Contractors who repair large machine frames, ship foundations and press beds often cannot bring the work to a machine tool. One such contractor, who moves from site to site, needs a portable three-axis milling machine that is fastened to the workpiece and mills pads, slots and keyways beside its own footing.

Many sites allow no mains lead near the work, so the contractor brings a compressor. The machine is lifted in by crane, levelled on rough surfaces, and used among chips and in damp air. If the air fails, the feeds must hold their position. They must also work by hand. Site crews service it with ordinary tools.

It is fastened with M16 bolts, in holes drilled on site to suit it. The contractor owns DIN 2080 size 40 tooling with M16 drawbolt threads, including a 160 mm face mill on an arbor with a 12 mm through hole.

The maker is a small machine builder with milling, turning, grinding, routing and welding. Its longest milling table takes 2.5 m. Foundries, forges, sheet-metal shops, gear cutters, moulders, heat treaters, platers and component dealers are in reach.

| Need | Target or limit |
|---|---|
| Milled area | 2,700 x 350 mm |
| Its place | 550 to 900 mm from the footing's middle line |
| Footing width | 550 mm at most |
| Height of work | 100 mm below to 125 mm above the footing |
| Cutting force | 2 kN, horizontal |
| Tooling | 10 kg |
| Spindle | 3.7 kW, 650 rpm |
| Horizontal feeds | up to 1,000 mm/min |
| Air | 6 bar, 7 m³/min at most |
| Depth reading | 0.02 mm or finer |
| Flatness | 0.1 mm per metre |
| Mass | 700 kg at most |
| Space swept in use | 4.5 x 2.2 m at most |
| Volume | 20 a year |
| Works cost | 40,000 euros |

## Design

The milled length isn't the travel. A 160 mm face mill that runs clear at both ends needs about 2,700 + 175 = 2,875 mm, so I take 3,000. Across, a small cutter must put its centre anywhere in 350 mm; I take 400, since more would lengthen the arm and widen the swept space. The 2 kN cut is the load that shapes the machine, because it acts far out to one side and as much as 110 mm below the feet.

**One bed, and what it costs**

A bridge on two beds would be stiffer. But the second bed has to be levelled parallel to the first on a rough workpiece, and it weighs about 250 kg, which breaks the 700 kg limit. So there is one bed, a saddle on it and an overhanging arm. The spindle works from 529 to 929 mm beside the bed's middle, and the feet take 456 mm of footing.

The bed is 3,480 x 380 x 116 mm, in aluminium 6061-T6. With its pockets it holds about 93 million mm³: 250 kg in aluminium, 730 kg in steel. A welded steel frame could be lighter than that, but it needs stress relief and the same long machining. At 20 a year plate needs no pattern. Our table takes 2.5 m, so the bed is two sections of 2,210 and 1,270 mm, with eight M16 bolts and two pins at a joint over a pair of feet. Each section is roughed, rested and finished. Bolted together and levelled on the jack screws, the rail seats are scraped true across the joint. Fourteen feet at 500 mm pitch each take an M16 bolt.

**Holding an arm that pulls sideways**

The cutter is up to 899 mm from the X screw, so 2 kN along the bed gives 1,800 N m of yaw. The two rows of guide blocks stand 205 mm apart: 1,800 / 0.205 / 2 = 4.4 kN sideways on each of four blocks. If the cutter jams and the feed pushes with 6.8 kN, this rises to 14.9 kN. I don't leave that to screw friction. The blocks lie between two shoulders under the saddle, pushed home by four M12 set screws, and the rails lie against shoulders on the bed. Size 35 rails with long blocks suit these loads: catalogues rate such blocks at about 50 kN or more.

The arm is 1,500 mm long and 216 mm high. With the quill down, the cutter is 426 mm below the arm's middle, so the cut twists it with 850 N m. An open channel is poor in twist. A 30 mm back plate, held by 36 M10 screws, closes the 96 mm deep beam into a box. Three M16 bolts hold the arm down: 2 kN x 318 mm is 636 N m about its sole, and over the 38 mm from the bolts to the front edge that is 17 kN, or 5.6 kN a bolt on average, and 19 kN in a jam. Their preload is yet to be set, as the heads bear on aluminium. A pin and a diamond pin fix its place.

On the carriage the blocks are 172 mm apart in height. The same cut loads the worst one with 852 / 0.172 / 2 + 500 = 3.0 kN. A cut along the arm loads them sideways, over the 136 mm between them: 852 / 0.136 / 2 = 3.1 kN each.

**A feed that gives way and stays put**

Without mains, air vane motors are the natural drive. Each feed has 0.89 kW at 3,000 rpm after its planetary head, which is 2.8 N m. A single-start worm and a 30-tooth wheel bring 100 rpm to a ball screw of 10 mm lead: 1,000 mm/min. At an assumed 45 % efficiency the screw could get 2.8 x 30 x 0.45 = 38 N m, far more than the guides should see. The worm's lead angle is 4.8 degrees, so with friction above 0.08 it should hold the axis when the air fails; if vibration makes it creep, a brake must be added.

A rigid drive would push with over 20 kN at the end of travel, and a worm can't be turned back by a handwheel. A clutch solves both. The wheel's hub is loose on the output shaft, and a spring presses a 10 degree cone into it with 525 N. At a friction of 0.12 it slips at 0.12 x 525 x 0.033 / sin 10° = 12 N m, or about 6.8 kN at the slide. Solid steel stops can then end the strokes. A star knob draws the cone out for hand feed; backed off, it lets the spring lock the screw again.

The handwheels turn with their screws during power feed. A crank handle would go round with them and could strike a hand or catch a sleeve, so each wheel is a plain solid disc, turned by its rim. Against the full cut that takes 2,000 x 0.01 / (2π x 0.9) = 3.5 N m, or 44 N at a radius of 80 mm.

The motors stand upright beside the screws. In line, they would take the handwheels' place.

The X screw is 40 mm thick because it is long. With a root of about 34 mm over 3.4 m, one end fixed and one guided, it buckles near 24 kN. The Y screw is 32 mm. Angular contact pairs take the thrust at the driven ends; the far ends float. Hardened dowels carry the thrust into bed, arm and brackets.

Cost decides here: I use rolled ball screws and a stock worm set, instead of ground screws and our own gears. Flatness comes from the rails, not from the screws' pitch.

**A head that reaches below the floor**

Work from 100 mm below to 125 mm above the footing is more than one sensible quill stroke. The 110 mm quill moves 150 mm, and the head can be bolted 125 mm higher on the carriage. The tips reach from 110 below to 40 above, and in the raised place from 15 to 165 above. A relief in the carriage, 100 mm wide, 60 mm high and 16 mm deep, lets the large cutter turn there. If it were 90 mm wide and 11 mm deep, the insert tips would clear it by only 0.6 mm, and a trapped chip or a slightly larger cutter could break an insert and throw it. As it is, the tips have 4 mm and the cutter's body about 3 mm.

The relief's round corners stay 3 mm off the counterbores of the block screws, and its sides 5 mm off the head's dowel holes. Beside it the carriage keeps its full 44 mm over 2 x 75 mm. With the quill down, the cut loads the lower head screws with 2 kN x 435 / 155 = 5.6 kN, 35 mm from the block screws. That bends these two strips with only 4 N/mm².

The quill is heat-treated 42CrMo4, ground and hard chromed. It slides in a ductile iron housing, milled from continuous-cast block and honed; a pattern isn't worth its price for 20 a year. A key stops its rotation, and two levers clamp it through brass pads. Depth is set by hand with an M24x2 screw, which locks itself, and read on a battery scale to 0.01 mm.

The spindle motor gives 3.7 kW at 650 rpm, or 54 N m, and about 110 N m near stall. It stands on the quill and plugs into the spindle, so no belt has to follow the stroke. Two taper roller bearings, back to back, carry the nose; a ball bearing floats at the top. The drawbolt is turned from below through the arbor, with the motor in place.

**Hoses, building and service**

The three hoses hang free and plug on at the motors: DN25 for the spindle and a smaller one for each feed. There is no wiring.

The bed comes first, then rails and blocks. Each screw is built on the bench with its bearings and lowered in. Saddle, X gearbox, arm, carriage, Y gearbox and head follow. A gearbox slides off four studs without disturbing the screw's bearings. That takes only hexagon keys and spanners, one of them a hook spanner. Grease nipples serve the blocks, ball nuts and quill.

**Check against the brief**

- Milled area: met, with 3,000 x 400 mm of travel.
- Its place: met, 529 to 929 mm at the spindle's centre.
- Footing: met, 456 mm.
- Height of work: met, 110 mm below to 165 above, in two head positions.
- Cutting force: the loads above are worked out for 2 kN; stiffness and chatter are to be tested.
- Tooling of 10 kg: to be tested with the force.
- Spindle: the motor's rating at 6 bar just meets it, so the pressure lost on the way has to be worked out.
- Feeds: met, 1,000 mm/min; hand feed is provided, and holding without air is to be tested under vibration.
- Air: met, 3.56 + 2 x 1.3 = 6.2 m³/min.
- Depth reading: met, 0.01 mm.
- Flatness: to be tested after scraping and levelling.
- Mass: estimated at 590 kg, to be weighed.
- Swept space: met, about 3.9 x 1.84 m, star knobs included.
- Volume: plate, bar and stock parts suit 20 a year.
- Lifting: eight M16 eye bolts; their loads, with the arm to one side, are to be calculated.
- Works cost: not costed; the parts list needs pricing before release. Stock worm sets, rolled screws and the lack of patterns serve it.

Some weak spots stay open. The short block base and the overhang make the machine softer than a bridge: with a second moment of about 29 million mm⁴, the arm alone bends 2,000 x 694³ / (3 x 69,000 x 29,000,000) = 0.11 mm along the bed under full load. Twist, blocks and bed joint add to this, and the total must be known before release. The outer Y blocks run past the arm's end on unsupported rail, which needs a bending sum. The screws have no bellows: covers against chips and rust protection against damp air have to come. The slides have no clamps, which must follow if the idle one shifts, and the strokes no limit switches. The handwheels and star knobs turn during power feed, at up to 100 rpm, so hands and loose sleeves must stay off them. A guard or an uncoupling wheel isn't in the model yet, and is needed. Without crank handles, a full X stroke by hand takes 300 turns at the rim. A holder without a through hole means lifting the motor off to reach the drawbolt. The contractor must be asked whether those turns will do and which holders lack the hole.

design.py (build123d, millimetres) builds the pieces and their assembly, and ends with product, the parts list, where each made piece names the folder of its shop programs. Its other words: bodies: what moves as one, the first standing still; joins: how the copies of a body hold; joints: a tree, each at 0 in the pose drawn; after: joints that move first; holds_by: the pair that keeps a setting, or hand, or load; stops: copies that meet at the end of a range; couples: gears, screws, belts and cables; springs: their two ends; cables: drawn only; order: each copy with the way it comes from, and how far; show: about six seconds of the product at work; stands: false if it is held, hung or bolted down; mounted: what a wall, door or bench holds; digs: goes into the ground; yearly: how many are made in a year; spec: the ratings, loads, sizes and flows of such a product; drives: what moves each axis; tools: tool points with their payload. Part 1 of 4:

FILE: design.py
"""Portable three-axis milling machine: a bed, an overhanging arm and a quill head, driven by three air motors."""
import math
from typing import NamedTuple

from build123d import *


PX, NX, PY, NY, PZ, NZ = (1, 0, 0), (-1, 0, 0), (0, 1, 0), (0, -1, 0), (0, 0, 1), (0, 0, -1)
BOTH = (-1, 1)
BASE = (Align.CENTER, Align.CENTER, Align.MIN)
LEAD_IN = 0.5
RUNNING = 0.05  # taken off the shaft of a running fit
PRESS = 0.04
SHIM = 0.5  # chosen from 0.1 to 1 at assembly
HUB_FIT = 0.01  # off the shaft under a keyed hub
SEAT = 0.015  # on a journal that turns with its bearing (m5)
SLIP = 0.02  # an oversize reamer makes the holes that slide over a pair of m6 dowels

# ---------------------------------------------------------------- kinds of hole
# metric size: pitch, tap drill, clearance drill, counterbore
METRIC = {4: (0.7, 3.3, 4.5, 8), 5: (0.8, 4.2, 5.5, 9), 6: (1, 5, 6.6, 11), 8: (1.25, 6.8, 9, 14),
          10: (1.5, 8.5, 11, 18), 12: (1.75, 10.2, 13.5, 20), 16: (2, 14, 17.5, 28)}


class Size(NamedTuple):
    """A hole of d by depth; its first part, the thread, reamed seat or counterbore, is wide by wide_depth."""
    kind: str
    d: float
    depth: float
    through: bool = False
    wide: float = 0
    wide_depth: float = 0
    lead_in: float = 0
    fine: float = 0  # the pitch of a fine thread


class Holes(NamedTuple):
    """Holes of one size in a face that looks along out."""
    name: str
    size: Size
    out: tuple
    points: list


def tapped(m, depth, through=False, lead_in=0):
    pitch, core = METRIC[m][:2]
    return Size("tapped", core, depth if through else math.ceil(depth + 2.4 * pitch), through, m, depth, lead_in)


def port(m, thread, depth):
    """For a grease nipple M6 or a plug M10x1; it is drilled on into the room behind."""
    return Size("tapped", m - 1, depth, False, m, thread, fine=0 if METRIC[m][0] == 1 else 1)


def clearance(m, depth, sunk=0):
    return Size("drilled", METRIC[m][2], depth, True, METRIC[m][3] if sunk else 0, sunk)


def drilled(d, depth, through=False):
    return Size("drilled", d, depth, through)


def reamed(d, depth, through=False, deeper=1):
    return Size("reamed", round(d - 0.2, 1), depth if through else depth + deeper, through, d, depth)


def milled(d, depth, through=False):
    return Size("milled", d, depth, through)


def bored(d, depth, through=False, lead_in=LEAD_IN):
    return Size("bored", d, depth, through, lead_in=lead_in)


def polar(radius, angle):
    return radius * math.cos(math.radians(angle)), radius * math.sin(math.radians(angle))


def circle_of(count, radius, z, start=0):
    return [(*polar(radius, start + 360 * k / count), z) for k in range(count)]


def mirrored(half):
    """An outline from its right half."""
    return half + [(-a, *rest) for a, *rest in reversed(half)]


def chamfered(points):
    """Corners (a, b) or (a, b, chamfer) as plain points."""
    plain = []
    for k, (a, b, *size) in enumerate(points):
        if not size:
            plain.append((a, b))
            continue
        for p, q, *_ in (points[k - 1], points[(k + 1) % len(points)]):
            run = math.hypot(p - a, q - b)
            plain.append((a + (p - a) * size[0] / run, b + (q - b) * size[0] / run))
    return plain


def plate(x0, x1, y0, y1, corner):
    return chamfered([(x0, y0, corner), (x1, y0, corner), (x1, y1, corner), (x0, y1, corner)])


def stepped(*steps, start=0, chamfer=LEAD_IN, inside=False):
    """A turned contour as (radius, z), from steps (diameter, z at which it ends); standing edges are chamfered."""
    way = -1 if inside else 1
    points = [(steps[0][0] / 2 - way * chamfer, start), (steps[0][0] / 2, start + chamfer)]
    for (d, z), (following, _) in zip(steps, steps[1:]):
        size = min(chamfer, abs(following - d) / 2)
        if (following - d) * way > 0:
            points += [(d / 2, z), (following / 2 - way * size, z), (following / 2, z + size)]
        else:
            points += [(d / 2, z - size), (d / 2 - way * size, z), (following / 2, z)]
    d, z = steps[-1]
    points += [(d / 2, z - chamfer), (d / 2 - way * chamfer, z)]
    return [p for p, before in zip(points, [None] + points) if not before or math.dist(p, before) > 1e-6]


# ---------------------------------------------------------------- travels
X_TRAVEL, Y_TRAVEL, Z_TRAVEL = 3000, 400, 150
BALL_LEAD = 10
FEED_SPEED = 1000  # mm a minute
SPINDLE_RPM = 650

# ---------------------------------------------------------------- profile rail guides, size 35
RAIL_W, RAIL_H, RAIL_PITCH = 34, 29, 100  # drilled to order; from stock the pitch is 80
RAIL_SEAT = 17  # height at which the screw heads bear
RAIL_SECTION = [(17, 0), (17, 9), (13.5, 12.5), (13.5, 16.5), (17, 20), (17, 26), (14, 29)]
CAP_D, CAP_H = 14, 3.5
BLOCK_W, BLOCK_H, BLOCK_CLEAR, BLOCK_HOLES, BLOCK_THREAD = 70, 48, 7.5, 50, 12
X_BLOCK_L, X_BLOCK_HOLES = 138, 72  # long blocks
Y_BLOCK_L, Y_BLOCK_HOLES = 112, 50
LIP_H = 6

# ---------------------------------------------------------------- ball screws; their frame has x along the screw, z off the floor
AXIS_H = 36  # floor to screw
SLIDE_H = 24  # screw to the underside of saddle or carriage
SUPPORT_L, SUPPORT_W, SUPPORT_TOP_W, SUPPORT_TOP, SUPPORT_SHOULDER, SUPPORT_CHAMFER = 56, 100, 58, 36, 20, 3
SUPPORT_OUTLINE = chamfered(mirrored([(SUPPORT_W / 2, -AXIS_H), (SUPPORT_W / 2, SUPPORT_SHOULDER), (SUPPORT_TOP_W / 2, SUPPORT_SHOULDER), (SUPPORT_TOP_W / 2, SUPPORT_TOP, SUPPORT_CHAMFER)]))
SUPPORT_BOLTS = [(-SUPPORT_L / 2 + a * 15, b * 39) for a in BOTH for b in BOTH]
SUPPORT_SUNK = 9
THRUST_PIN_D, THRUST_PIN_IN = 6, 12  # hardened dowels carry the screw's thrust at supports and brackets
SUPPORT_DOWELS = [(-SUPPORT_L / 2, y) for _, y in SUPPORT_BOLTS[:2]]
THRUST_PIN_HOLE = THRUST_PIN_D - 0.02  # they are pressed into bed, arm and bracket, and slide in the other piece
THRUST_PIN_SEAT = reamed(THRUST_PIN_HOLE, THRUST_PIN_IN, deeper=0)
SUPPORT_BEARING = (25, 52, 15)  # 7205 and 6205, sealed and greased for life
COVER_T, COVER_SPIGOT, COVER_H = 6, 4.5, 62
COVER_BOLTS = [(a * 23, b * 23) for a in BOTH for b in BOTH]
THRUST_U = -SUPPORT_L + COVER_SPIGOT + SHIM  # where the angular contact pair begins
LOCKNUT_U = THRUST_U + 2 * SUPPORT_BEARING[2]
FLOAT_IN = 4  # end face to the floating bearing
CENTRING_D, RING_RECESS = 50, 4
COLLAR_D = 32
SCREW_SEAL = (COLLAR_D, 42, 7)  # its lip faces the chips, and runs on a ground sleeve
SLEEVE_U = -SUPPORT_L - COVER_T - 2
SLEEVE_OUTSIDE = stepped((COLLAR_D, THRUST_U), start=SLEEVE_U)
SLEEVE_INSIDE = stepped((SUPPORT_BEARING[0] + RUNNING, THRUST_U), start=SLEEVE_U, chamfer=0.3, inside=True)
SUPPORT_SCREWS = Holes("hold-down screws", clearance(8, AXIS_H + SUPPORT_SHOULDER, SUPPORT_SUNK), PZ, [(x, y, SUPPORT_SHOULDER) for x, y in SUPPORT_BOLTS])
SUPPORT_PINS = Holes("dowels", reamed(THRUST_PIN_D + SLIP, AXIS_H + SUPPORT_SHOULDER, True), PZ, [(x, y, SUPPORT_SHOULDER) for x, y in SUPPORT_DOWELS])
FIXED_SUPPORT_INNER = [Holes("bearing seat", bored(SUPPORT_BEARING[1], SUPPORT_L + LOCKNUT_U), NX, [(-SUPPORT_L, 0, 0)]),
                       Holes("cover screws", tapped(6, 14), NX, [(-SUPPORT_L, y, z) for y, z in COVER_BOLTS])]
FIXED_SUPPORT_OUTER = [Holes("centring recess", bored(CENTRING_D, RING_RECESS), PX, [(0, 0, 0)]),
                       Holes("gearbox plate screws", tapped(6, 15), PX, [(0, y, z) for y, z in COVER_BOLTS]),
                       Holes("room for the locknut", milled(45, -LOCKNUT_U - RING_RECESS, True), PX, [(-RING_RECESS, 0, 0)])]
END_SEAT = FLOAT_IN + SUPPORT_BEARING[2] + 3  # the last 3 let the bearing float
END_SUPPORT_OUTER = [Holes("bearing seat", bored(SUPPORT_BEARING[1], END_SEAT), PX, [(0, 0, 0)]),
                     Holes("passage", milled(43, SUPPORT_L - END_SEAT, True), PX, [(-END_SEAT, 0, 0)])]
COVER_BORE, COVER_RELIEF, SEAL_MOUTH = COLLAR_D + 1, 47, COVER_SPIGOT - 2
COVER_SCREWS = Holes("screws", clearance(6, COVER_T), PZ, [(a, b, 0) for a, b in COVER_BOLTS])
COVER_HOLES = [Holes("relief for the inner ring", milled(COVER_RELIEF, COVER_SPIGOT - SEAL_MOUTH), PZ, [(0, 0, COVER_SPIGOT)]),
               Holes("seal seat", bored(*SCREW_SEAL[1:]), PZ, [(0, 0, SEAL_MOUTH)]),
               Holes("chip gap round the sleeve", milled(COVER_BORE, COVER_T + SEAL_MOUTH - SCREW_SEAL[2], True), PZ, [(0, 0, SEAL_MOUTH - SCREW_SEAL[2])]), COVER_SCREWS]
COVER_OUTLINE = plate(-SUPPORT_TOP_W / 2, SUPPORT_TOP_W / 2, -COVER_H / 2, COVER_H / 2, 2)


class Nut(NamedTuple):
    """A flanged ball nut to DIN 69051, and its bracket."""
    screw: float
    body: float
    length: float
    flange: float
    flats: float
    flange_t: float
    circle: float
    bracket_l: float
    bracket_w: float
    boss_w: float
    bolts_x: tuple
    bolts_y: float
    spare_holes: tuple
    nipple_angle: float


X_NUT = Nut(40, 63, 79, 93, 70, 14, 78, 79, 110, 70, (44, 68), 47, (-15, 15), 0)
Y_NUT = Nut(32, 50, 78, 80, 62, 12, 65, 40, 100, 64, (10, 30), 41, (0,), 22.5)
BRACKET_TOP, BRACKET_BOTTOM = 37, -34.5
WING_T, WING_Y = 14, 80  # the X bracket's dog for the stop at the feed end
NIPPLE_THREAD, PLUG_THREAD = 5.5, 8


def flange_bolts(nut):
    return [polar(nut.circle / 2, 45 + 90 * k) for k in range(4)]


def nut_nipple(nut):
    """In the flange's outer face, where a grease gun reaches it along the screw"""
    return Holes("grease nipple", port(6, NIPPLE_THREAD + 2, nut.flange_t - 2), NX, [(-nut.flange_t, *polar(nut.circle / 2, nut.nipple_angle))])


def bracket_bolts(nut):
    return [(x, side * nut.bolts_y) for x in nut.bolts_x for side in BOTH]


def bracket_dowels(nut):
    return [(sum(nut.bolts_x) / 2, side * nut.bolts_y) for side in BOTH]


def bracket_holes(nut):
    return [Holes("nut seat", bored(nut.body, nut.bracket_l, True), NX, [(0, 0, 0)]),
            Holes("flange screws", tapped(8, 16), NX, [(0, y, z) for y, z in flange_bolts(nut)]),
            Holes("slide screws", tapped(8, 17), PZ, [(x, y, SLIDE_H) for x, y in bracket_bolts(nut)]),
            Holes("dowels", reamed(THRUST_PIN_HOLE, THRUST_PIN_IN), PZ, [(x, y, SLIDE_H) for x, y in bracket_dowels(nut)])]


STOP_D, STOP_L, STOP_H, STOP_SUNK = 17, 40, 10, 10  # solid stops: the feed clutch slips when a slide meets one
STOP_OUTSIDE = stepped((STOP_D, STOP_L))
STOP_SCREW = Holes("screw", clearance(6, STOP_L, STOP_SUNK), PZ, [(0, 0, STOP_L)])
POST_D, POST_H, POST_FLAT, POST_SPIGOT, POST_IN = 24, 19, 10, 16, 24
POST_OUTSIDE = stepped((POST_SPIGOT + PRESS, 0), (POST_D, POST_H), start=-POST_IN, chamfer=1)
POST_THREAD = Holes("stop screw", tapped(6, 13), PX, [(POST_FLAT, 0, STOP_H)])
POST_SEAT = reamed(POST_SPIGOT, POST_IN + 1, deeper=0)
STOP_REACH = STOP_L + POST_FLAT

# ---------------------------------------------------------------- bed
BED_L, BED_W, BED_H = 3480, 380, 110
BED_JOINT = -470  # bed and extension meet over a pair of feet, because the router's table is too short for one piece
# Bolted up and levelled on the jacks, their rail seats and shoulders are scraped true across the joint
BED_CORNER = 3
TROUGH_W, TROUGH_Z = 262, 98
GUTTER_Y, GUTTER_W, GUTTER_DEPTH = 141, 10, 5
X_RAILS = 345
X_RAIL_HOLES = [k * RAIL_PITCH for k in range(-17, 18)]
SCREW_Y = -30
FOOT_L, FOOT_W, FOOT_T, FOOT_OUT, FOOT_CORNER = 150, 100, 20, 38, 8
FOOT_XS = [k * 500 for k in range(-3, 4)]
FOOT_PAIR, FOOT_ROW, FOOT_FIX, FOOT_SUNK = 51, 19, 24, 13
FOOT_OUTLINE = plate(-FOOT_L / 2, FOOT_L / 2, -FOOT_OUT, FOOT_W - FOOT_OUT, FOOT_CORNER)
FOOT_SCREWS = Holes("bed screws", clearance(12, FOOT_T, FOOT_SUNK), NZ, [(s * FOOT_PAIR, FOOT_FIX, 0) for s in BOTH])
FOOT_JACKS = Holes("jack screws", tapped(12, FOOT_T, True), NZ, [(s * FOOT_PAIR, -FOOT_ROW, 0) for s in BOTH])
FOOT_BOLT = Holes("M16 hold-down bolt", clearance(16, FOOT_T)._replace(lead_in=2), PZ, [(0, -FOOT_ROW, FOOT_T)])
EYE_XS, EYE_Z, SIDE_HOLE_Z = (-1365, 70, 1365), 62, 65
CHAIN_XS = (-1500, -500, 0, 1500)
FLOOR_HOLES = [(-1500, 100), (0, 100), (1500, 100), (-1525, -84), (-30, -84), (1525, -84)]
END_HOLES = [(122, 75), (-7, 75), (117, 33), (43, 33), (14, 33), (-41, 33)]
SIGHT_Y, SIGHT_D = 30, 5  # upright sighting groove in the free end
POCKET_YS, POCKET_DEPTH, POCKET_R = (10, 145), 74, 15  # lightening pockets underneath
JOINT_WALL = FOOT_XS[2] + FOOT_L / 2 - BED_JOINT
JOINT_BOLTS = [(s * y, z) for z in (56, 20) for y in (45, 110) for s in BOTH]
JOINT_DOWELS = [(s * 140, 84) for s in BOTH]
BED_SPAN, EXTENSION_SPAN = (BED_JOINT, BED_L / 2), (-BED_L / 2, BED_JOINT)
SCREW_Z = FOOT_T + TROUGH_Z + AXIS_H

# ---------------------------------------------------------------- saddle; its x runs from the front edge
SADDLE_X = -585
SADDLE_L, SADDLE_W, SADDLE_T, SADDLE_CORNER = 325, 470, 30, 4
SADDLE_Z = FOOT_T + BED_H + BLOCK_H
NOTCH_Y, NOTCH_W, NOTCH_L, NOTCH_R = 37, 16, 14, 5
X_NUT_AT = 56
X_BLOCK_BASE = 205  # between the rows of blocks; the rear ones stand a little out of the saddle
X_BLOCKS = [(X_BLOCK_L / 2 + x, s * X_RAILS / 2) for x in (0, X_BLOCK_BASE) for s in BOTH]
# The arm's yaw passes from the saddle's shoulders through blocks and rails into the bed's shoulders. Set screws in the
# far shoulder push the blocks home; the near one stands 6 below the plate
BLOCK_SIDE, DATUM_H, PUSH_H, PUSH_GAP = (X_RAILS + BLOCK_W) / 2, 6, 20, 0.5
SHOULDER_FROM, SHOULDER_TO = 20, SADDLE_L - SADDLE_CORNER
SADDLE_SHOULDERS = [(-SADDLE_W / 2, -BLOCK_SIDE, DATUM_H), (BLOCK_SIDE + PUSH_GAP, SADDLE_W / 2, PUSH_H)]  # from, to, height
NUT_POCKETS = [(26, 64, 86), (44, 143, 72)]  # from, to, width: for the flange and for the bracket's boss
NUT_POCKET_DEPTH, NUT_POCKET_R = 15, 7
SADDLE_SUNK, SADDLE_SUNK_NUT = 10, 9
X_LEAST = -BED_L / 2 + SUPPORT_L  # the saddle's front edge meets the end support
X_STOP_Y = SCREW_Y + 69
X_POST = X_LEAST + X_TRAVEL + X_NUT_AT + WING_T + STOP_REACH

# ---------------------------------------------------------------- arm; its x runs along it, z out of the rail face, y downward
ARM_L, ARM_H, ARM_T, BACK_T = 1500, 216, 96, 30
ARM_X, ARM_Y, ARM_Z = -544, -238, SADDLE_Z + SADDLE_T + ARM_H / 2
Y_RAILS = 172
CHANNEL_W, CHANNEL_DEPTH = 126, AXIS_H + SLIDE_H - BLOCK_H
Y_RAIL_FIRST, Y_RAIL_LAST = ARM_L / 2 - 42, 15 - ARM_L / 2  # a last screw at the very end of the arm, under the outer blocks
Y_RAIL_HOLES = [Y_RAIL_FIRST - k * RAIL_PITCH for k in range(15)] + [Y_RAIL_LAST]
Y_RAIL_OVER = 66  # the rails run on inside the outer blocks, which stand past the arm
ARM_BOLT_XS = [s * x for x in (43, 253, 443, 584, 725) for s in BOTH]
ARM_BOLT_IN, ARM_BOLT_SUNK = 38, 18
ARM_BOLTS_USED = [x for x in ARM_BOLT_XS if abs(ARM_Y + x) < SADDLE_W / 2 - 20]
ARM_DOWEL_YS, ARM_DOWEL_IN = (-170, 170), 74
ARM_EYE_X, ARM_EYE_IN, ARM_EYE_TURN = 525, 70, 25
ARM_BAY, ARM_RIB, ARM_WALL, ARM_POCKET_DEPTH = 294, 30, 35, 44  # pockets behind the back plate
ARM_POCKETS = [((k - 0.5) * ARM_BAY + ARM_RIB / 2, (k + 0.5) * ARM_BAY - ARM_RIB / 2) for k in range(-2, 3)]
BACK_PITCH = 86  # the screws clamp beam and back plate into one box, which takes the twist of the cut
BACK_BOLTS = [((k + 0.5) * BACK_PITCH, s * (ARM_H - ARM_WALL) / 2) for k in range(-9, 9) for s in BOTH]
BACK_SCREWS = Holes("arm screws", clearance(10, BACK_T, 11), NZ, [(x, y, -BACK_T) for x, y in BACK_BOLTS])
BACK_CHAMFER = 2

# ---------------------------------------------------------------- carriage, in the arm's directions; z = 0 is its back
HEAD_Y, HEAD_Z = -928, 145
CARRIAGE_W, CARRIAGE_H, CARRIAGE_T, CARRIAGE_CORNER = 250, 320, 44, 3
CARRIAGE_LOW = ARM_Z - HEAD_Z
CARRIAGE_OUTLINE = plate(-CARRIAGE_W / 2, CARRIAGE_W / 2, CARRIAGE_LOW - CARRIAGE_H, CARRIAGE_LOW, CARRIAGE_CORNER)
CARRIAGE_SLOT_W, CARRIAGE_SLOT_DEPTH = 68, 15
CARRIAGE_SUNK, CARRIAGE_SUNK_NUT = 9, 13
Y_BLOCKS = [(a * 68, b * Y_RAILS / 2) for a in BOTH for b in BOTH]
Y_NUT_AT = 100
Y_STOP_SIDE = -44
Y_LEAST = -1  # the carriage stands just off its outer stop
Y_POSTS = [HEAD_Y - ARM_Y + Y_NUT_AT + Y_LEAST + x for x in (-Y_NUT.bracket_l - STOP_REACH, Y_TRAVEL + STOP_REACH)]
EDGE_SCREW_ZS = (14, 97, 167, 250)  # above the lower edge; they hold a chip guard where one is used
HEAD_LIFT = 125  # a second place for the head, which adds to the quill's stroke
RELIEF_W, RELIEF_H, RELIEF_DEPTH, RELIEF_R = 100, 60, 16, 36  # there the cutter turns in this relief; its corners pass the block screws
GUARD_HOLES = [(-80, -92), (-108, -102)]

# ---------------------------------------------------------------- feed unit; x (u) runs outward along the screw from the end of bed or arm
PLATE_T, CASE_L = 20, 150
CASE_HALF, CASE_WORM_SIDE, CASE_CHAMFER = 54, 98, 30
CASE_END = PLATE_T + CASE_L
CASE_OUTLINE = chamfered([(-CASE_WORM_SIDE, -CASE_HALF), (CASE_HALF, -CASE_HALF, CASE_CHAMFER), (CASE_HALF, CASE_HALF, CASE_CHAMFER), (-CASE_WORM_SIDE, CASE_HALF)])
LID_CIRCLE = 96
CASE_STUDS = [(-89, s * 42) for s in BOTH] + [polar(LID_CIRCLE / 2, s * 60) for s in BOTH]  # their nuts are on the handwheel's side, the last two on the cover
STUD_D, STUD_L, STUD_OUT = 6, 180, 11
PLATE_SUNK = 7
WORM_U, MODULE, TEETH, PRESSURE_ANGLE, BACKLASH = 118, 2.5, 30, 20, 0.25  # a matched stock set: ground worm, throated wheel
WORM_PITCH_D, WHEEL_PITCH_D, WORM_LEAD = 30, MODULE * TEETH, math.pi * MODULE
WORM_CENTRES = (WORM_PITCH_D + WHEEL_PITCH_D) / 2
WORM_D, WORM_ROOT, WORM_GAP, WORM_HALF = WORM_PITCH_D + 2 * MODULE, WORM_PITCH_D - 2.5 * MODULE, 1.65, 20
WHEEL_D, WHEEL_HALF, WHEEL_BORE, THROAT_R = WHEEL_PITCH_D + 3 * MODULE, 11, 48, WORM_PITCH_D / 2 - MODULE
SHAFT_BEARING, WORM_LOW_BEARING, WORM_TOP_BEARING = (25, 47, 12), (15, 35, 11), (25, 47, 12)  # 6005, 7202, 7005
SHAFT_SEAL = (25, 40, 7)
CAVITY_D, COUPLING_ROOM = 84, 46
COUPLING_D, COUPLING_L, COUPLING_U, STUB_D, STUB_L = 40, 66, 1, 20, 25
SEAL_U, INNER_BEARING_U, OUTER_BEARING_U = 70, 80, 166
CAVITY_U = INNER_BEARING_U + SHAFT_BEARING[2]
# The wheel's hub is loose on the output shaft, and drives it through a cone that a spring presses in with 525 N. The cone holds the
# screw at any angle, and slips at 12 N m, for the handwheel as for the slide. The knob draws it out for hand feed
HUB_U, HUB_STEP_U, HUB_BORE, HUB_RECESS, HUB_FLOAT, BELL_D = 102, 123, 28, 42, 0.1, 74
CONE_U, CONE_END, CONE_D, CONE_ANGLE, CONE_BORE, CONE_BOSS = 134, 150, 63, 10, 31, 40
CONE_GROOVES, CONE_GROOVE_W, CONE_GROOVE_DEPTH = (138, 142, 146), 1.5, 0.6  # they break the oil film
CLUTCH_STROKE, CLUTCH_WEAR = 1, 1
SPRING_U, SPRING_L, SPRING_FREE, SPRING_D, SPRING_WIRE, SPRING_COILS = 137, 26, 45, 40, 4.2, 2.5
WHEEL_KEY_U, WHEEL_KEY_L = 115, 14  # DIN 6885 A 6x6x14
WHEEL_CLIP_U, WHEEL_CLIP_T, WHEEL_CLIP_GROOVE = WORM_U - WHEEL_HALF, 1.75, 45.5  # DIN 471 48 keeps the wheel against the hub's shoulder


def cone_r(u):
    return CONE_D / 2 + (u - CONE_U) * math.tan(math.radians(CONE_ANGLE))


HANDWHEEL_U, HANDWHEEL_HUB, HANDWHEEL_BORE, HANDWHEEL_D = 190, 30, 22, 160
RIM_FACE = 27  # the wheel turns during power feed, so it has no crank handle
SHAFT_START, SHAFT_END = COUPLING_U + COUPLING_L - STUB_L, 232
ROD_D, PIN_D, PIN_L, PIN_U, PIN_SLOT, PIN_HOLE = 10, 6, 40, 129, 6.15, 5.98  # rod and cross pin that draw the cone
PIN_SLOT_US = (PIN_U - CLUTCH_WEAR - PIN_SLOT / 2, PIN_U + CLUTCH_STROKE + PIN_SLOT / 2)
ROD_SEAL, ROD_SEAL_U, SEAL_GROOVE_D, SEAL_GROOVE_W = (7.5, 1.5), 219, 7.6, 2  # keeps the grease in, squeezed 20 %
KNOB_D, KNOB_H, KNOB_FREE = 40, 20, 1.25  # it bears on the shaft's end, and backs off one turn to its nut
KEY_W, KEY_L, KEY_DEPTH, KEY_OVER = 6, 20, 3.5, 2.8  # DIN 6885 A 6x6x20
WIDE_KEY_W, WIDE_KEY_L, WIDE_KEY_H, WIDE_KEY_DEPTH, WIDE_KEY_OVER = 8, 18, 7, 4, 3.3  # DIN 6885 A 8x7x18, in the collar
SHAFT_KEYS = [(SHAFT_START + STUB_L / 2, STUB_D), (HANDWHEEL_U + 14, HANDWHEEL_BORE)]
SCREW_KEY_U = COUPLING_U + STUB_L / 2
SCREW_THREAD = (SUPPORT_BEARING[0], 1.5, LOCKNUT_U + 1, COUPLING_U)
SCREW_RELIEF_D, SCREW_RELIEF_W = 22.7, 3  # it begins under the outer bearing, so that the locknut clamps the inner rings
SHAFT_THREAD = (20, 1, HANDWHEEL_U + HANDWHEEL_HUB + 0.5, SHAFT_END)
SHAFT_OUTSIDE = stepped((STUB_D - HUB_FIT, COUPLING_U + COUPLING_L), (SHAFT_BEARING[0] + SEAT, HUB_U), (HUB_BORE - RUNNING, HUB_STEP_U + HUB_FLOAT), (CONE_BORE - RUNNING, SPRING_U + SPRING_L),
                        (SPRING_D, OUTER_BEARING_U - 1), (31, OUTER_BEARING_U), (SHAFT_BEARING[0] + SEAT, HANDWHEEL_U), (HANDWHEEL_BORE - HUB_FIT, SHAFT_THREAD[2] - 3),
                        (18.4, SHAFT_THREAD[2]), (SHAFT_THREAD[0], SHAFT_END), start=SHAFT_START, chamfer=0.3)
ROD_START, ROD_END = 122, 265
SHAFT_BORE = Holes("clutch rod", reamed(ROD_D, SHAFT_END - ROD_START + 2)._replace(lead_in=0.8), PZ, [(0, 0, SHAFT_END)])
ROD_THREAD = (8, 1.25, SHAFT_END - 3, ROD_END)
ROD_OUTSIDE = stepped((ROD_D - RUNNING, ROD_THREAD[2] - 2.5), (6.2, ROD_THREAD[2]), (ROD_THREAD[0], ROD_END), start=ROD_START)
ROD_PIN = Holes("cross pin", reamed(PIN_D, ROD_D, True), PX, [(ROD_D / 2, 0, PIN_U)])
HUB_OUTSIDE = stepped((WHEEL_BORE + PRESS, WORM_U + WHEEL_HALF), (BELL_D, CONE_END + 1), start=HUB_U)
HUB_INSIDE = stepped((HUB_BORE, HUB_STEP_U), (HUB_RECESS, CONE_U - CLUTCH_WEAR), start=HUB_U, chamfer=0.3, inside=True) + [(cone_r(u), u) for u in (CONE_U - CLUTCH_WEAR, CONE_END + 1)]
CONE_OUTSIDE = chamfered([(CONE_BORE / 2, HUB_STEP_U + CLUTCH_WEAR), (CONE_BOSS / 2, HUB_STEP_U + CLUTCH_WEAR, LEAD_IN), (CONE_BOSS / 2, CONE_U), (cone_r(CONE_U), CONE_U, LEAD_IN),
                          (cone_r(CONE_END - 1), CONE_END - 1), (cone_r(CONE_END - 1), CONE_END, LEAD_IN), (CONE_BORE / 2, CONE_END)])[1:-1]
CONE_INSIDE = stepped((CONE_BORE, SPRING_U), (SPRING_D + 1, CONE_END), start=HUB_STEP_U + CLUTCH_WEAR, inside=True)
CONE_PIN = Holes("cross pin", reamed(PIN_HOLE, CONE_BOSS, True), PX, [(CONE_BOSS / 2, 0, PIN_U)])
THRUST_RING_OUTSIDE = stepped((31, 2), (40, HUB_U - CAVITY_U))
THRUST_RING_INSIDE = stepped((SHAFT_BEARING[0] + 0.1, HUB_U - CAVITY_U), inside=True)
CENTRING_L = PLATE_T + 2 * RING_RECESS
CENTRING_OUTSIDE = stepped((CENTRING_D - 0.02, CENTRING_L))
CENTRING_INSIDE = stepped((45, CENTRING_L), inside=True)
WORM_SHOULDER, WORM_TOP, WORM_NECK, WORM_RELIEF = 34, 60, 22, 1.5
WORM_BOTTOM = -WORM_SHOULDER - WORM_LOW_BEARING[2]
WORM_TOP_LEDGE = WORM_SHOULDER - 1  # clear of the upper bearing's outer ring, so that the shim over it sets the worm's end play
WORM_OUTSIDE = stepped((WORM_LOW_BEARING[0] + SEAT, -WORM_SHOULDER), (20, -WORM_SHOULDER + 2), (WORM_NECK, -WORM_HALF), (WORM_D, WORM_HALF), (WORM_NECK, WORM_SHOULDER - 3),
                       (30, WORM_SHOULDER), (WORM_TOP_BEARING[0] + SEAT, WORM_TOP), start=WORM_BOTTOM)
FEED_SHAFT_D, FEED_KEY_W, FEED_KEY_TO, FEED_SHAFT_IN = 14, 5, 9.3, 20  # motor shaft 14 with a key to DIN 6885
WORM_BORE = Holes("motor shaft", reamed(FEED_SHAFT_D, FEED_SHAFT_IN + 5), PZ, [(0, 0, WORM_TOP)])
LID_D, LID_T, LID_SPIGOT, LID_BOSS, LID_L = 107, 8, 8, 60, 18
LID_OUTSIDE = stepped((CAVITY_D - 0.02, 0), (LID_D, LID_T), (LID_BOSS, LID_L), start=-LID_SPIGOT)
LID_INSIDE = stepped((SHAFT_BEARING[1], OUTER_BEARING_U + SHAFT_BEARING[2] + SHIM - CASE_END), (SHAFT_SEAL[1], LID_L), start=-LID_SPIGOT, inside=True)
LID_SCREWS = Holes("case screws", clearance(5, LID_T), PZ, circle_of(6, LID_CIRCLE / 2, LID_T))
LID_STUDS = Holes("studs", clearance(6, LID_T), PZ, [(-z, y, LID_T) for y, z in CASE_STUDS[2:]])
ADAPTER_D, ADAPTER_T = 91, 12
ADAPTER_SPIGOT = CASE_HALF - WORM_SHOULDER - WORM_TOP_BEARING[2] - SHIM
ADAPTER_OUTSIDE = stepped((WORM_TOP_BEARING[1] - 0.02, 0), (ADAPTER_D, ADAPTER_T), start=-ADAPTER_SPIGOT)
ADAPTER_INSIDE = stepped((SHAFT_SEAL[1], ADAPTER_T), start=-ADAPTER_SPIGOT, inside=True)
ADAPTER_SCREWS = Holes("motor screws", clearance(6, ADAPTER_T), PZ, circle_of(4, 39.5, ADAPTER_T, 45))
FEED_MOTOR_THREAD = 56  # the motor screws into its gear head
FEED_FLANGE_T, FEED_GEAR_L, FEED_MOTOR_L, ELBOW_H = 8, 168, 283, 46
EXHAUST_ANGLE, FEED_FLATS, SEAM_W = 55, 62, 2
PLATE_SCREWS = Holes("support screws", clearance(6, PLATE_T, PLATE_SUNK), PX, [(PLATE_T, y, z) for y, z in COVER_BOLTS])
PLATE_HOLES = [Holes("centring ring", bored(CENTRING_D, PLATE_T, True), PX, [(PLATE_T, 0, 0)]), PLATE_SCREWS,
               Holes("studs", tapped(6, PLATE_T, True), PX, [(PLATE_T, y, z) for y, z in CASE_STUDS])]
CASE_THROUGH = Holes("studs", clearance(6, CASE_L), PX, [(CASE_END, y, z) for y, z in CASE_STUDS])
CASE_FILLER = Holes("filler and breather", port(10, PLUG_THREAD + 2, 42), PX, [(CASE_END, -64, 24)])
CASE_DRAIN = Holes("drain", port(10, CASE_HALF - CAVITY_D / 2 + 1, CASE_HALF - CAVITY_D / 2 + 1)._replace(through=True), NZ, [(140, 0, -CASE_HALF)])
CASE_INNER = [Holes("centring recess", bored(CENTRING_D, RING_RECESS), NX, [(PLATE_T, 0, 0)]),
              Holes("room for the coupling", milled(COUPLING_ROOM, SEAL_U - PLATE_T - RING_RECESS), NX, [(PLATE_T + RING_RECESS, 0, 0)]),
              Holes("seal seat", bored(SHAFT_SEAL[1], INNER_BEARING_U - SEAL_U, True), NX, [(SEAL_U, 0, 0)])]
CASE_OUTER = [Holes("wheel chamber", bored(CAVITY_D, CASE_END - CAVITY_U), PX, [(CASE_END, 0, 0)]),
              Holes("bearing seat", bored(SHAFT_BEARING[1], SHAFT_BEARING[2]), PX, [(CAVITY_U, 0, 0)]),
              Holes("cover screws", tapped(5, 11), PX, [(CASE_END, y, -x) for x, y, _ in LID_SCREWS.points]), CASE_FILLER]
CASE_TOP = [Holes("upper bearing seat", bored(WORM_TOP_BEARING[1], CASE_HALF - WORM_TOP_LEDGE), PZ, [(WORM_U, -WORM_CENTRES, CASE_HALF)]),
            Holes("worm chamber", milled(40, WORM_TOP_LEDGE + WORM_SHOULDER), PZ, [(WORM_U, -WORM_CENTRES, WORM_TOP_LEDGE)]),
            Holes("lower bearing seat", bored(WORM_LOW_BEARING[1], WORM_LOW_BEARING[2]), PZ, [(WORM_U, -WORM_CENTRES, -WORM_SHOULDER)]),
            Holes("relief for the inner ring", milled(29, WORM_RELIEF), PZ, [(WORM_U, -WORM_CENTRES, WORM_BOTTOM)]),
            Holes("motor screws", tapped(6, 12), PZ, [(WORM_U + x, -WORM_CENTRES + y, CASE_HALF) for x, y, _ in ADAPTER_SCREWS.points])]
SEALING_CAP, ANVIL_HOLE = (28, 4), 24  # an anvil backs the lower bearing's inner ring through the floor while the worm is pressed in; a cap then shuts the hole
SEALING_CAP_SEAT = SEALING_CAP[1] + LEAD_IN
CASE_BOTTOM = [Holes("sealing cap seat", bored(SEALING_CAP[0], SEALING_CAP_SEAT), NZ, [(WORM_U, -WORM_CENTRES, -CASE_HALF)]),
               Holes("way for the anvil", milled(ANVIL_HOLE, CASE_HALF + WORM_BOTTOM - WORM_RELIEF - SEALING_CAP_SEAT, True), NZ, [(WORM_U, -WORM_CENTRES, SEALING_CAP_SEAT - CASE_HALF)])]

# ---------------------------------------------------------------- head housing; its z runs up the quill from its lower face
HOUSING_H, HOUSING_HALF, HOUSING_CHAMFER, HOUSING_BACK, FLANGE_HALF, FLANGE_T = 200, 70, 33, 77, 110, 20
FLANGE_BLEND = 5
HEAD_X = ARM_X - BLOCK_H - CARRIAGE_T - HOUSING_BACK
HOUSING_OUTLINE = chamfered([(HOUSING_BACK, -FLANGE_HALF), (HOUSING_BACK, FLANGE_HALF), (HOUSING_BACK - FLANGE_T, FLANGE_HALF), (HOUSING_BACK - FLANGE_T, HOUSING_HALF),
                             (-HOUSING_HALF, HOUSING_HALF, HOUSING_CHAMFER), (-HOUSING_HALF, -HOUSING_HALF, HOUSING_CHAMFER), (HOUSING_BACK - FLANGE_T, -HOUSING_HALF), (HOUSING_BACK - FLANGE_T, -FLANGE_HALF)])
QUILL_D = 110
WIPER_D, WIPER_SEAT, WIPER_H = 120, 7, 10  # one in each end of the bore
HOUSING_INSIDE = stepped((WIPER_D, WIPER_SEAT), (QUILL_D, HOUSING_H - WIPER_SEAT), (WIPER_D, HOUSING_H), chamfer=1, inside=True)
GREASE_Z, GREASE_W, GREASE_D = 70, 6, 112  # a ring groove spreads the grease round the quill
HEAD_BOLTS = [(s * 88, z) for z in (25, 180) for s in BOTH]  # a straight key passes between housing and Z screw
HEAD_DOWELS = [(s * 60, 25) for s in BOTH]
HEAD_SUNK = 7
CLAMP_ANGLE, CLAMP_ZS = 135, (25, 175)
CLAMP_FACE = (2 * HOUSING_HALF - HOUSING_CHAMFER) / math.sqrt(2)
PAD_D, PAD_L, LEVER_STUD = 10, 8, 28  # brass pads under the levers
PAD_OUTSIDE = stepped((PAD_D, PAD_L))
GUIDE_Z, GUIDE_W, GUIDE_L, GUIDE_DEPTH = 38, 12, 24, 6  # guides the quill and ends its stroke; so low that its keyway stays under the upper wiper
GUIDE_HEAD_W, GUIDE_HEAD_L, GUIDE_HEAD_T, GUIDE_BOLT, GUIDE_SUNK = 24, 60, 9, 21, 5
GUIDE_REACH = HOUSING_BACK - QUILL_D / 2 + GUIDE_DEPTH - 0.5
GUIDE_SCREWS = Holes("screws", clearance(5, GUIDE_HEAD_T, GUIDE_SUNK), NZ, [(s * GUIDE_BOLT, 0, 0) for s in BOTH])
Z_SCREW_Y = -108
NUT_BLOCK_Z, NUT_BLOCK_H, NUT_BLOCK_W, NUT_BLOCK_T, NUT_BOSS_W, NUT_BOSS_CHAMFER = 100, 51, 72, 14, 44, 11
NUT_BLOCK_BACK = -Z_SCREW_Y - HOUSING_HALF
NUT_BLOCK_OUTLINE = chamfered([(NUT_BLOCK_W / 2, NUT_BLOCK_BACK), (-NUT_BLOCK_W / 2, NUT_BLOCK_BACK), (-NUT_BLOCK_W / 2, NUT_BLOCK_BACK - NUT_BLOCK_T), (-NUT_BOSS_W / 2, NUT_BLOCK_BACK - NUT_BLOCK_T),
                               (-NUT_BOSS_W / 2, -NUT_BOSS_W / 2, NUT_BOSS_CHAMFER), (NUT_BOSS_W / 2, -NUT_BOSS_W / 2, NUT_BOSS_CHAMFER), (NUT_BOSS_W / 2, NUT_BLOCK_BACK - NUT_BLOCK_T), (NUT_BLOCK_W / 2, NUT_BLOCK_BACK - NUT_BLOCK_T)])
NUT_BLOCK_BOLTS = [(s * 29, z) for s in BOTH for z in (12, NUT_BLOCK_H - 12)]
Z_NUT_D, Z_NUT_L, Z_NUT_PRESS, NUT_FLOOR = 34, 44, 0.06, 6  # the quill's weight seats the nut on this floor
NUT_BLOCK_BORE = [Holes("nut seat", bored(Z_NUT_D, NUT_BLOCK_H - NUT_FLOOR), PZ, [(0, 0, NUT_BLOCK_H)]), Holes("passage", milled(26, NUT_FLOOR, True), PZ, [(0, 0, NUT_FLOOR)])]
NUT_BLOCK_SCREWS = Holes("housing screws", clearance(6, NUT_BLOCK_T), NY, [(x, NUT_BLOCK_BACK - NUT_BLOCK_T, z) for x, z in NUT_BLOCK_BOLTS])
NUT_BLOCK_SET = Holes("set screw", tapped(6, (NUT_BOSS_W - Z_NUT_D) / 2 + 1, True), PX, [(NUT_BOSS_W / 2, 0, NUT_BLOCK_H / 2)])
Z_NUT_Z = NUT_BLOCK_Z + NUT_FLOOR
READER_W, READER_H, READER_T, READER_Z = 36, 56, 20, 130  # clear of the head's screws
READER_BOLTS = [(s * 13, READER_Z + s * 18) for s in BOTH]
SCALE_X, SCALE_W, SCALE_T, SCALE_L = -5, 16, 4, 325
HOUSING_BACK_HOLES = [Holes("dowels", reamed(10, 13), PX, [(HOUSING_BACK, y, z) for y, z in HEAD_DOWELS]),
                      Holes("key screws", tapped(5, 8), PX, [(HOUSING_BACK - GUIDE_HEAD_T, 0, GUIDE_Z + s * GUIDE_BOLT) for s in BOTH])]
HOUSING_SCREWS = Holes("carriage screws", clearance(12, FLANGE_T, HEAD_SUNK), NX, [(HOUSING_BACK - FLANGE_T, y, z) for y, z in HEAD_BOLTS])
HOUSING_NUT_HOLES = Holes("nut block screws", tapped(6, 13), NY, [(x, -HOUSING_HALF, NUT_BLOCK_Z + z) for x, z in NUT_BLOCK_BOLTS])
HOUSING_READER_HOLES = Holes("reader screws", tapped(4, 8), PY, [(SCALE_X + x, HOUSING_HALF, z) for x, z in READER_BOLTS])
HOUSING_NIPPLE = Holes("grease nipple", port(6, NIPPLE_THREAD + 2, 26), PY, [(26, HOUSING_HALF, GREASE_Z)])
HOUSING_CLAMPS = Holes("clamp levers", Size("tapped", METRIC[12][1], CLAMP_FACE - QUILL_D / 2 + 1, True, 12, 17), (*polar(1, CLAMP_ANGLE), 0), [(*polar(CLAMP_FACE, CLAMP_ANGLE), z) for z in CLAMP_ZS])

# ---------------------------------------------------------------- quill and spindle; their z runs up from the spindle's nose
NOSE_Z = 130
NOSE_D, NOSE_L, GAUGE_D, TAPER_L, TAIL_D, TAIL_L = 88.88, 22, 44.45, 65.4, 25.3, 93.4  # 7:24 taper size 40, DIN 2079 and DIN 2080
DRIVE_W, DRIVE_L, DRIVE_H, DRIVE_R, DRIVE_SUNK = 15.9, 19, 8, 33, 6.5  # drive keys, DIN 2079
NOSE_BEARING, TOP_BEARING, NOSE_SEAL = (50, 80, 20), (45, 75, 16), (60, 72, 8)  # 32010 X packed with grease for life, 6009 and lip seal
CUP_W, CAGE_ROOM, CAGE_L = 15.5, 77, 8  # ISO 355: the cup is narrower than the bearing, and the cage stands out of it
NOSE_BEARING_Z, SPACER_L, TOP_BEARING_Z, SPINDLE_L = 41, 50, 385, 418
UPPER_NOSE_Z = NOSE_BEARING_Z + NOSE_BEARING[2] + SPACER_L
SPINDLE_NUT_Z = UPPER_NOSE_Z + NOSE_BEARING[2]
CUPS_Z = (UPPER_NOSE_Z - SPACER_L - CUP_W, UPPER_NOSE_Z + CUP_W)  # cups and outer spacer are clamped between the nose cap and the quill's shoulder
SPINDLE_THREAD = (50, 1.5, SPINDLE_NUT_Z + 1, SPINDLE_NUT_Z + 14)
CLIP_Z, CLIP_T, CLIP_GROOVE = TOP_BEARING_Z + TOP_BEARING[2], 1.75, 42.5  # DIN 471 45
GAP_D, GAP_Z = 66, 27
SPINDLE_OUTSIDE = stepped((NOSE_D, NOSE_L), (GAP_D, GAP_Z), (NOSE_SEAL[0], NOSE_BEARING_Z - 1), (58, NOSE_BEARING_Z), (NOSE_BEARING[0] + SEAT, SPINDLE_THREAD[2] - 3), (47.5, SPINDLE_THREAD[2]),
                          (SPINDLE_THREAD[0], SPINDLE_THREAD[3]), (47.5, TOP_BEARING_Z), (TOP_BEARING[0] + SEAT, SPINDLE_L))
# The drawbolt is captive under a circlip. A hexagon key turns it from below, through the arbor; undone, it pushes the arbor out of the taper
DRAWBOLT_Z, DRAWBOLT_TOP, DRAWBOLT_D, DRAWBOLT_BORE, DRAWBOLT_HOLE, TAIL_BORE, TAIL_ROOM = 130, 360, 24, 25, 18, 26, 98
DRAWBOLT_THREAD, DRAWBOLT_KEY, DRAWBOLT_KEY_IN = (16, 2, 70, 110), 8, 10
DRAWBOLT_OUTSIDE = stepped((DRAWBOLT_THREAD[0], DRAWBOLT_Z), (DRAWBOLT_D, DRAWBOLT_TOP), start=DRAWBOLT_THREAD[2])
DRAWBOLT_SOCKETS = [Holes("key socket", drilled(DRAWBOLT_KEY, DRAWBOLT_KEY_IN + 2), out, [(0, 0, z)]) for out, z in ((NZ, DRAWBOLT_THREAD[2]), (PZ, DRAWBOLT_TOP))]
BORE_CLIP_Z, BORE_CLIP_T, BORE_CLIP_GROOVE = DRAWBOLT_TOP + 1, 1.2, 26.2  # DIN 472 25
SPANNER_HOLES = [Holes("pin spanner", drilled(8, 8), (0, s, 0), [(0, s * NOSE_D / 2, NOSE_L / 2)]) for s in BOTH]  # they hold the spindle meanwhile
MOTOR_SHAFT_D, MOTOR_KEY_W, MOTOR_KEY_TO, MOTOR_SHAFT_IN = 28, 8, 17.3, 40  # motor shaft 28 with a key to DIN 6885
TAPER = [(GAUGE_D / 2, 0), (TAIL_BORE / 2, (GAUGE_D - TAIL_BORE) * 24 / 7)]
MOTOR_BORE_Z = SPINDLE_L - MOTOR_SHAFT_IN - 6
SPINDLE_INSIDE = TAPER + [(TAIL_BORE / 2, TAIL_ROOM), (DRAWBOLT_HOLE / 2, TAIL_ROOM), (DRAWBOLT_HOLE / 2, DRAWBOLT_Z), (DRAWBOLT_BORE / 2, DRAWBOLT_Z), (DRAWBOLT_BORE / 2, MOTOR_BORE_Z),
                          (MOTOR_SHAFT_D / 2, MOTOR_BORE_Z), (MOTOR_SHAFT_D / 2, SPINDLE_L - 1), (MOTOR_SHAFT_D / 2 + 1, SPINDLE_L)]
SPINDLE_KEY_HOLES = Holes("drive key screws", tapped(6, 8), NZ, [(s * DRIVE_R, 0, DRIVE_H) for s in BOTH])
DRIVE_SCREW = Holes("screw", clearance(6, 2 * DRIVE_H, DRIVE_SUNK), NZ, [(0, 0, -DRIVE_H)])
DRIVE_OUTLINE = plate(-DRIVE_L / 2, DRIVE_L / 2, -DRIVE_W / 2 + 0.01, DRIVE_W / 2 - 0.01, 1)
QUILL_START, COLLAR_Z, QUILL_END, QUILL_SPIGOT, QUILL_BORE = 37, 404, 426, 100, 72
QUILL_TOP = QUILL_END - 0.2  # short of the motor plate, which thus clamps the collar on its shoulder
BARREL_D, SPIGOT_D = QUILL_D - RUNNING, QUILL_SPIGOT - RUNNING  # before 0.01 of chrome a side
QUILL_OUTSIDE = stepped((BARREL_D, COLLAR_Z), (SPIGOT_D, QUILL_TOP), start=QUILL_START, chamfer=1)
QUILL_INSIDE = stepped((NOSE_BEARING[1], CUPS_Z[1]), (CAGE_ROOM, CUPS_Z[1] + CAGE_L), (QUILL_BORE, TOP_BEARING_Z - 3), (TOP_BEARING[1], QUILL_TOP), start=QUILL_START, chamfer=0.3, inside=True)

KEYWAY_Z = HEAD_Z + GUIDE_Z - NOSE_Z + Z_TRAVEL / 2
COLLAR_KEY_TO = QUILL_SPIGOT / 2 + WIDE_KEY_OVER
COLLAR_KEY_Z = (COLLAR_Z + QUILL_END) / 2
NOSE_CAP_Z, NOSE_CAP_D, NOSE_CAP_SUNK = NOSE_L + 1, 109.6, 6
NOSE_CAP_TOP = QUILL_START - 0.2  # short of the quill, so that the spigot bears on the cup
NOSE_CAP_OUTSIDE = stepped((NOSE_CAP_D, NOSE_CAP_TOP), (NOSE_BEARING[1] - 0.02, CUPS_Z[0]), start=NOSE_CAP_Z, chamfer=0.3)
NOSE_CAP_INSIDE = stepped((GAP_D + 0.6, GAP_Z + 1), (NOSE_SEAL[1], CUPS_Z[0] - CAGE_L), (CAGE_ROOM, CUPS_Z[0]), start=NOSE_CAP_Z, chamfer=0.3, inside=True)
NOSE_CAP_SCREWS = Holes("quill screws", clearance(5, NOSE_CAP_TOP - NOSE_CAP_Z, NOSE_CAP_SUNK), NZ, circle_of(6, 49, NOSE_CAP_Z, 30))
SPACER_D, SPACER_BORE = 56, NOSE_BEARING[0] + 0.1  # the inner spacer clears the cages of the 32010 X, and is ground to the length that preloads them
INNER_SPACER = (stepped((SPACER_D, SPACER_L)), stepped((SPACER_BORE, SPACER_L), inside=True))
OUTER_SPACER = (stepped((NOSE_BEARING[1] - 0.1, SPACER_L)), stepped((QUILL_BORE, SPACER_L), inside=True))
MOUNT_D, MOUNT_T, MOUNT_SPIGOT, MOUNT_BORE, MOUNT_SUNK, MOUNT_SCREW_ANGLE = 120, 14, 6, 56, 7, 15
MOUNT_OUTSIDE = stepped((TOP_BEARING[1] - 0.02, 0), (MOUNT_D, MOUNT_T), start=-MOUNT_SPIGOT)
MOUNT_INSIDE = stepped((MOUNT_BORE, MOUNT_T), start=-MOUNT_SPIGOT, inside=True)
MOUNT_SCREWS = Holes("quill screws", clearance(6, MOUNT_T, MOUNT_SUNK), PZ, circle_of(6, 44, MOUNT_T, MOUNT_SCREW_ANGLE))
MOUNT_MOTOR = Holes("motor bolts", tapped(10, MOUNT_T, True), PZ, circle_of(3, 49, MOUNT_T, 225))
QUILL_NOSE_HOLES = Holes("nose cap screws", tapped(5, 10), NZ, [(x, y, QUILL_START) for x, y, _ in NOSE_CAP_SCREWS.points])
QUILL_TOP_HOLES = Holes("motor plate screws", tapped(6, 15), PZ, [(x, y, QUILL_TOP) for x, y, _ in MOUNT_SCREWS.points])
COLLAR_KEY_ANGLE = -15  # midway between two of those screws
MOTOR_Z = QUILL_END + MOUNT_T
MOTOR_FLANGE_T, MOTOR_GEAR_L, MOTOR_L, INLET = 12, 158, 360, polar(26, 150)
WHIP_RISE, WHIP_R, WHIP_D, WHIP_BORE, WHIP_NUT = 90, 100, 40, 25, 65
ARBOR_L, CUTTER_H, CUTTER_D, CUTTER_BORE, CUTTER_CIRCLE, CUTTER_TEETH, CUTTER_WEB = 27, 63, 160, 40, 66.7, 10, 28  # DIN 8030 C

# ---------------------------------------------------------------- collar and Z screw; their z runs up from the collar's underside
COLLAR_H, COLLAR_R, COLLAR_FLAT, COLLAR_SCALE_FLAT, LUG_HALF, LUG_CHAMFER, LUG_BLEND = 36, 82.5, 70, 76, 25, 14, 12
THRUST_BEARING, THRUST_SUNK, BUSH_D = (17, 30, 9), 8, 22  # 51103 and a bronze bush
COLLAR_TOP = [Holes("motor plate recess", milled(MOUNT_D + 1, MOUNT_T), PZ, [(0, 0, COLLAR_H)]),
              Holes("quill seat", bored(QUILL_SPIGOT, COLLAR_H - MOUNT_T, True), PZ, [(0, 0, COLLAR_H - MOUNT_T)]),
              Holes("upper thrust bearing", bored(THRUST_BEARING[1], THRUST_SUNK), PZ, [(0, Z_SCREW_Y, COLLAR_H)]),
              Holes("bush", bored(BUSH_D, COLLAR_H - 2 * THRUST_SUNK, True), PZ, [(0, Z_SCREW_Y, COLLAR_H - THRUST_SUNK)]),
              Holes("hose clips", tapped(10, 10), PZ, circle_of(2, 71, COLLAR_H, CLAMP_ANGLE))]
COLLAR_UNDER = Holes("lower thrust bearing", bored(THRUST_BEARING[1], THRUST_SUNK), NZ, [(0, Z_SCREW_Y, 0)])
COLLAR_SCALE_HOLES = Holes("scale screws", tapped(5, 10), PY, [(SCALE_X, COLLAR_SCALE_FLAT, z) for z in (9, 26)])
EYE_FLAT, COLLAR_EYE_Z = 81.5, 13  # two DIN 580 M10 eyes in the rim lift the head with its motor on
COLLAR_EYES = [Holes("lifting eye", tapped(10, 19), (*polar(s, CLAMP_ANGLE), 0), [(*polar(s * EYE_FLAT, CLAMP_ANGLE), COLLAR_EYE_Z)]) for s in BOTH]
Z_D, Z_LEAD = 24, 2  # a fine thread, which locks itself
Z_NUT_OUTSIDE = stepped((Z_NUT_D + Z_NUT_PRESS, Z_NUT_L), chamfer=1)
Z_NUT_INSIDE = [(Z_D / 2, 0), (Z_D / 2, Z_NUT_L)]
Z_SHOULDER = THRUST_SUNK - THRUST_BEARING[2]
Z_START = HEAD_Z + Z_NUT_Z - NOSE_Z - COLLAR_Z
Z_THREAD = (Z_D, Z_LEAD, Z_START, Z_START + Z_NUT_L + Z_TRAVEL + 3)
DIAL_Z, DIAL_D, DIAL_H, DIAL_TICKS, TICK_W, TICK_DEPTH, TICK_LS = COLLAR_H - Z_SHOULDER, 48, 12, 40, 1, 0.3, (3, 6)
INDEX_Y = Z_SCREW_Y - DIAL_D / 2 - 2
DIAL_OUTSIDE = stepped((29, 1), (DIAL_D, DIAL_H))
DIAL_INSIDE = stepped((THRUST_BEARING[0], DIAL_H), inside=True)
DIAL_SET = Holes("set screw", Size("tapped", METRIC[5][1], DIAL_D / 2 - 7, True, 5, DIAL_D / 2 - 7), PX, [(DIAL_D / 2, 0, DIAL_H / 2)])
Z_TOP_THREAD = (16, 1.5, DIAL_Z + DIAL_H + 0.5, DIAL_Z + DIAL_H + 12)
Z_END, SQUARE, SQUARE_L = 80, 11, 16
Z_OUTSIDE = stepped((Z_D, Z_THREAD[3]), (21, Z_THREAD[3] + 5), (Z_D, Z_SHOULDER), (THRUST_BEARING[0] - 0.03, Z_TOP_THREAD[2] - 3), (13.6, Z_TOP_THREAD[2]), (Z_TOP_THREAD[0], Z_TOP_THREAD[3]), (13.6, Z_END), start=Z_START)


def block_bolts(blocks, along):
    return [(x + a * along / 2, y + b * BLOCK_HOLES / 2) for x, y in blocks for a in BOTH for b in BOTH]


SADDLE_BLOCK_SCREWS = Holes("block screws", clearance(8, SADDLE_T, SADDLE_SUNK), PZ, [(x, y, SADDLE_T) for x, y in block_bolts(X_BLOCKS, X_BLOCK_HOLES)])
SADDLE_NUT_SCREWS = Holes("nut bracket screws", clearance(8, SADDLE_T, SADDLE_SUNK_NUT), PZ, [(X_NUT_AT + x, SCREW_Y + y, SADDLE_T) for x, y in bracket_bolts(X_NUT)])
SADDLE_NUT_DOWELS = Holes("nut bracket dowels", reamed(THRUST_PIN_D + SLIP, THRUST_PIN_IN + 1), NZ, [(X_NUT_AT + x, SCREW_Y + y, 0) for x, y in bracket_dowels(X_NUT)])
SADDLE_ARM_HOLES = [Holes("arm bolts", tapped(16, SADDLE_T + PUSH_H, True)._replace(wide_depth=SADDLE_T), PZ, [(ARM_X - SADDLE_X + ARM_BOLT_IN, ARM_Y + x, SADDLE_T) for x in ARM_BOLTS_USED]),
                    Holes("arm dowels", reamed(12, 20), PZ, [(ARM_X - SADDLE_X + ARM_DOWEL_IN, y, SADDLE_T) for y in ARM_DOWEL_YS])]
SADDLE_PUSH_HOLES = Holes("push screws", tapped(12, SADDLE_W / 2 - BLOCK_SIDE - PUSH_GAP, True), PY, [(x + a * X_BLOCK_HOLES / 2, SADDLE_W / 2, -PUSH_H / 2) for x, y in X_BLOCKS if y > 0 for a in BOTH])
SADDLE_OUTLINE = plate(0, SADDLE_L, -SADDLE_W / 2, SADDLE_W / 2, SADDLE_CORNER)
CARRIAGE_BLOCK_SCREWS = Holes("block screws", clearance(8, CARRIAGE_T, CARRIAGE_SUNK), PZ, [(x, y, CARRIAGE_T) for x, y in block_bolts(Y_BLOCKS, Y_BLOCK_HOLES)])
CARRIAGE_NUT_SCREWS = Holes("nut bracket screws", clearance(8, CARRIAGE_T, CARRIAGE_SUNK_NUT), PZ, [(Y_NUT_AT - x, y, CARRIAGE_T) for x, y in bracket_bolts(Y_NUT)])
CARRIAGE_NUT_DOWELS = Holes("nut bracket dowels", SADDLE_NUT_DOWELS.size, NZ, [(Y_NUT_AT - x, y, 0) for x, y in bracket_dowels(Y_NUT)])
CARRIAGE_HEAD_HOLES = [Holes("head screws", tapped(12, 20), PZ, [(y, CARRIAGE_LOW - z - lift, CARRIAGE_T) for lift in (0, HEAD_LIFT) for y, z in HEAD_BOLTS]),
                       Holes("head dowels", reamed(10 + SLIP, 18), PZ, [(y, CARRIAGE_LOW - z - lift, CARRIAGE_T) for lift in (0, HEAD_LIFT) for y, z in HEAD_DOWELS])]
CARRIAGE_GUARD_HOLES = Holes("chip guard stay", tapped(6, 10), PZ, [(x, y, CARRIAGE_T) for x, y in GUARD_HOLES])
CARRIAGE_EDGE_HOLES = Holes("chip guard screws", tapped(8, 14), NX, [(-CARRIAGE_W / 2, CARRIAGE_LOW - z, CARRIAGE_T - 15) for z in EDGE_SCREW_ZS])
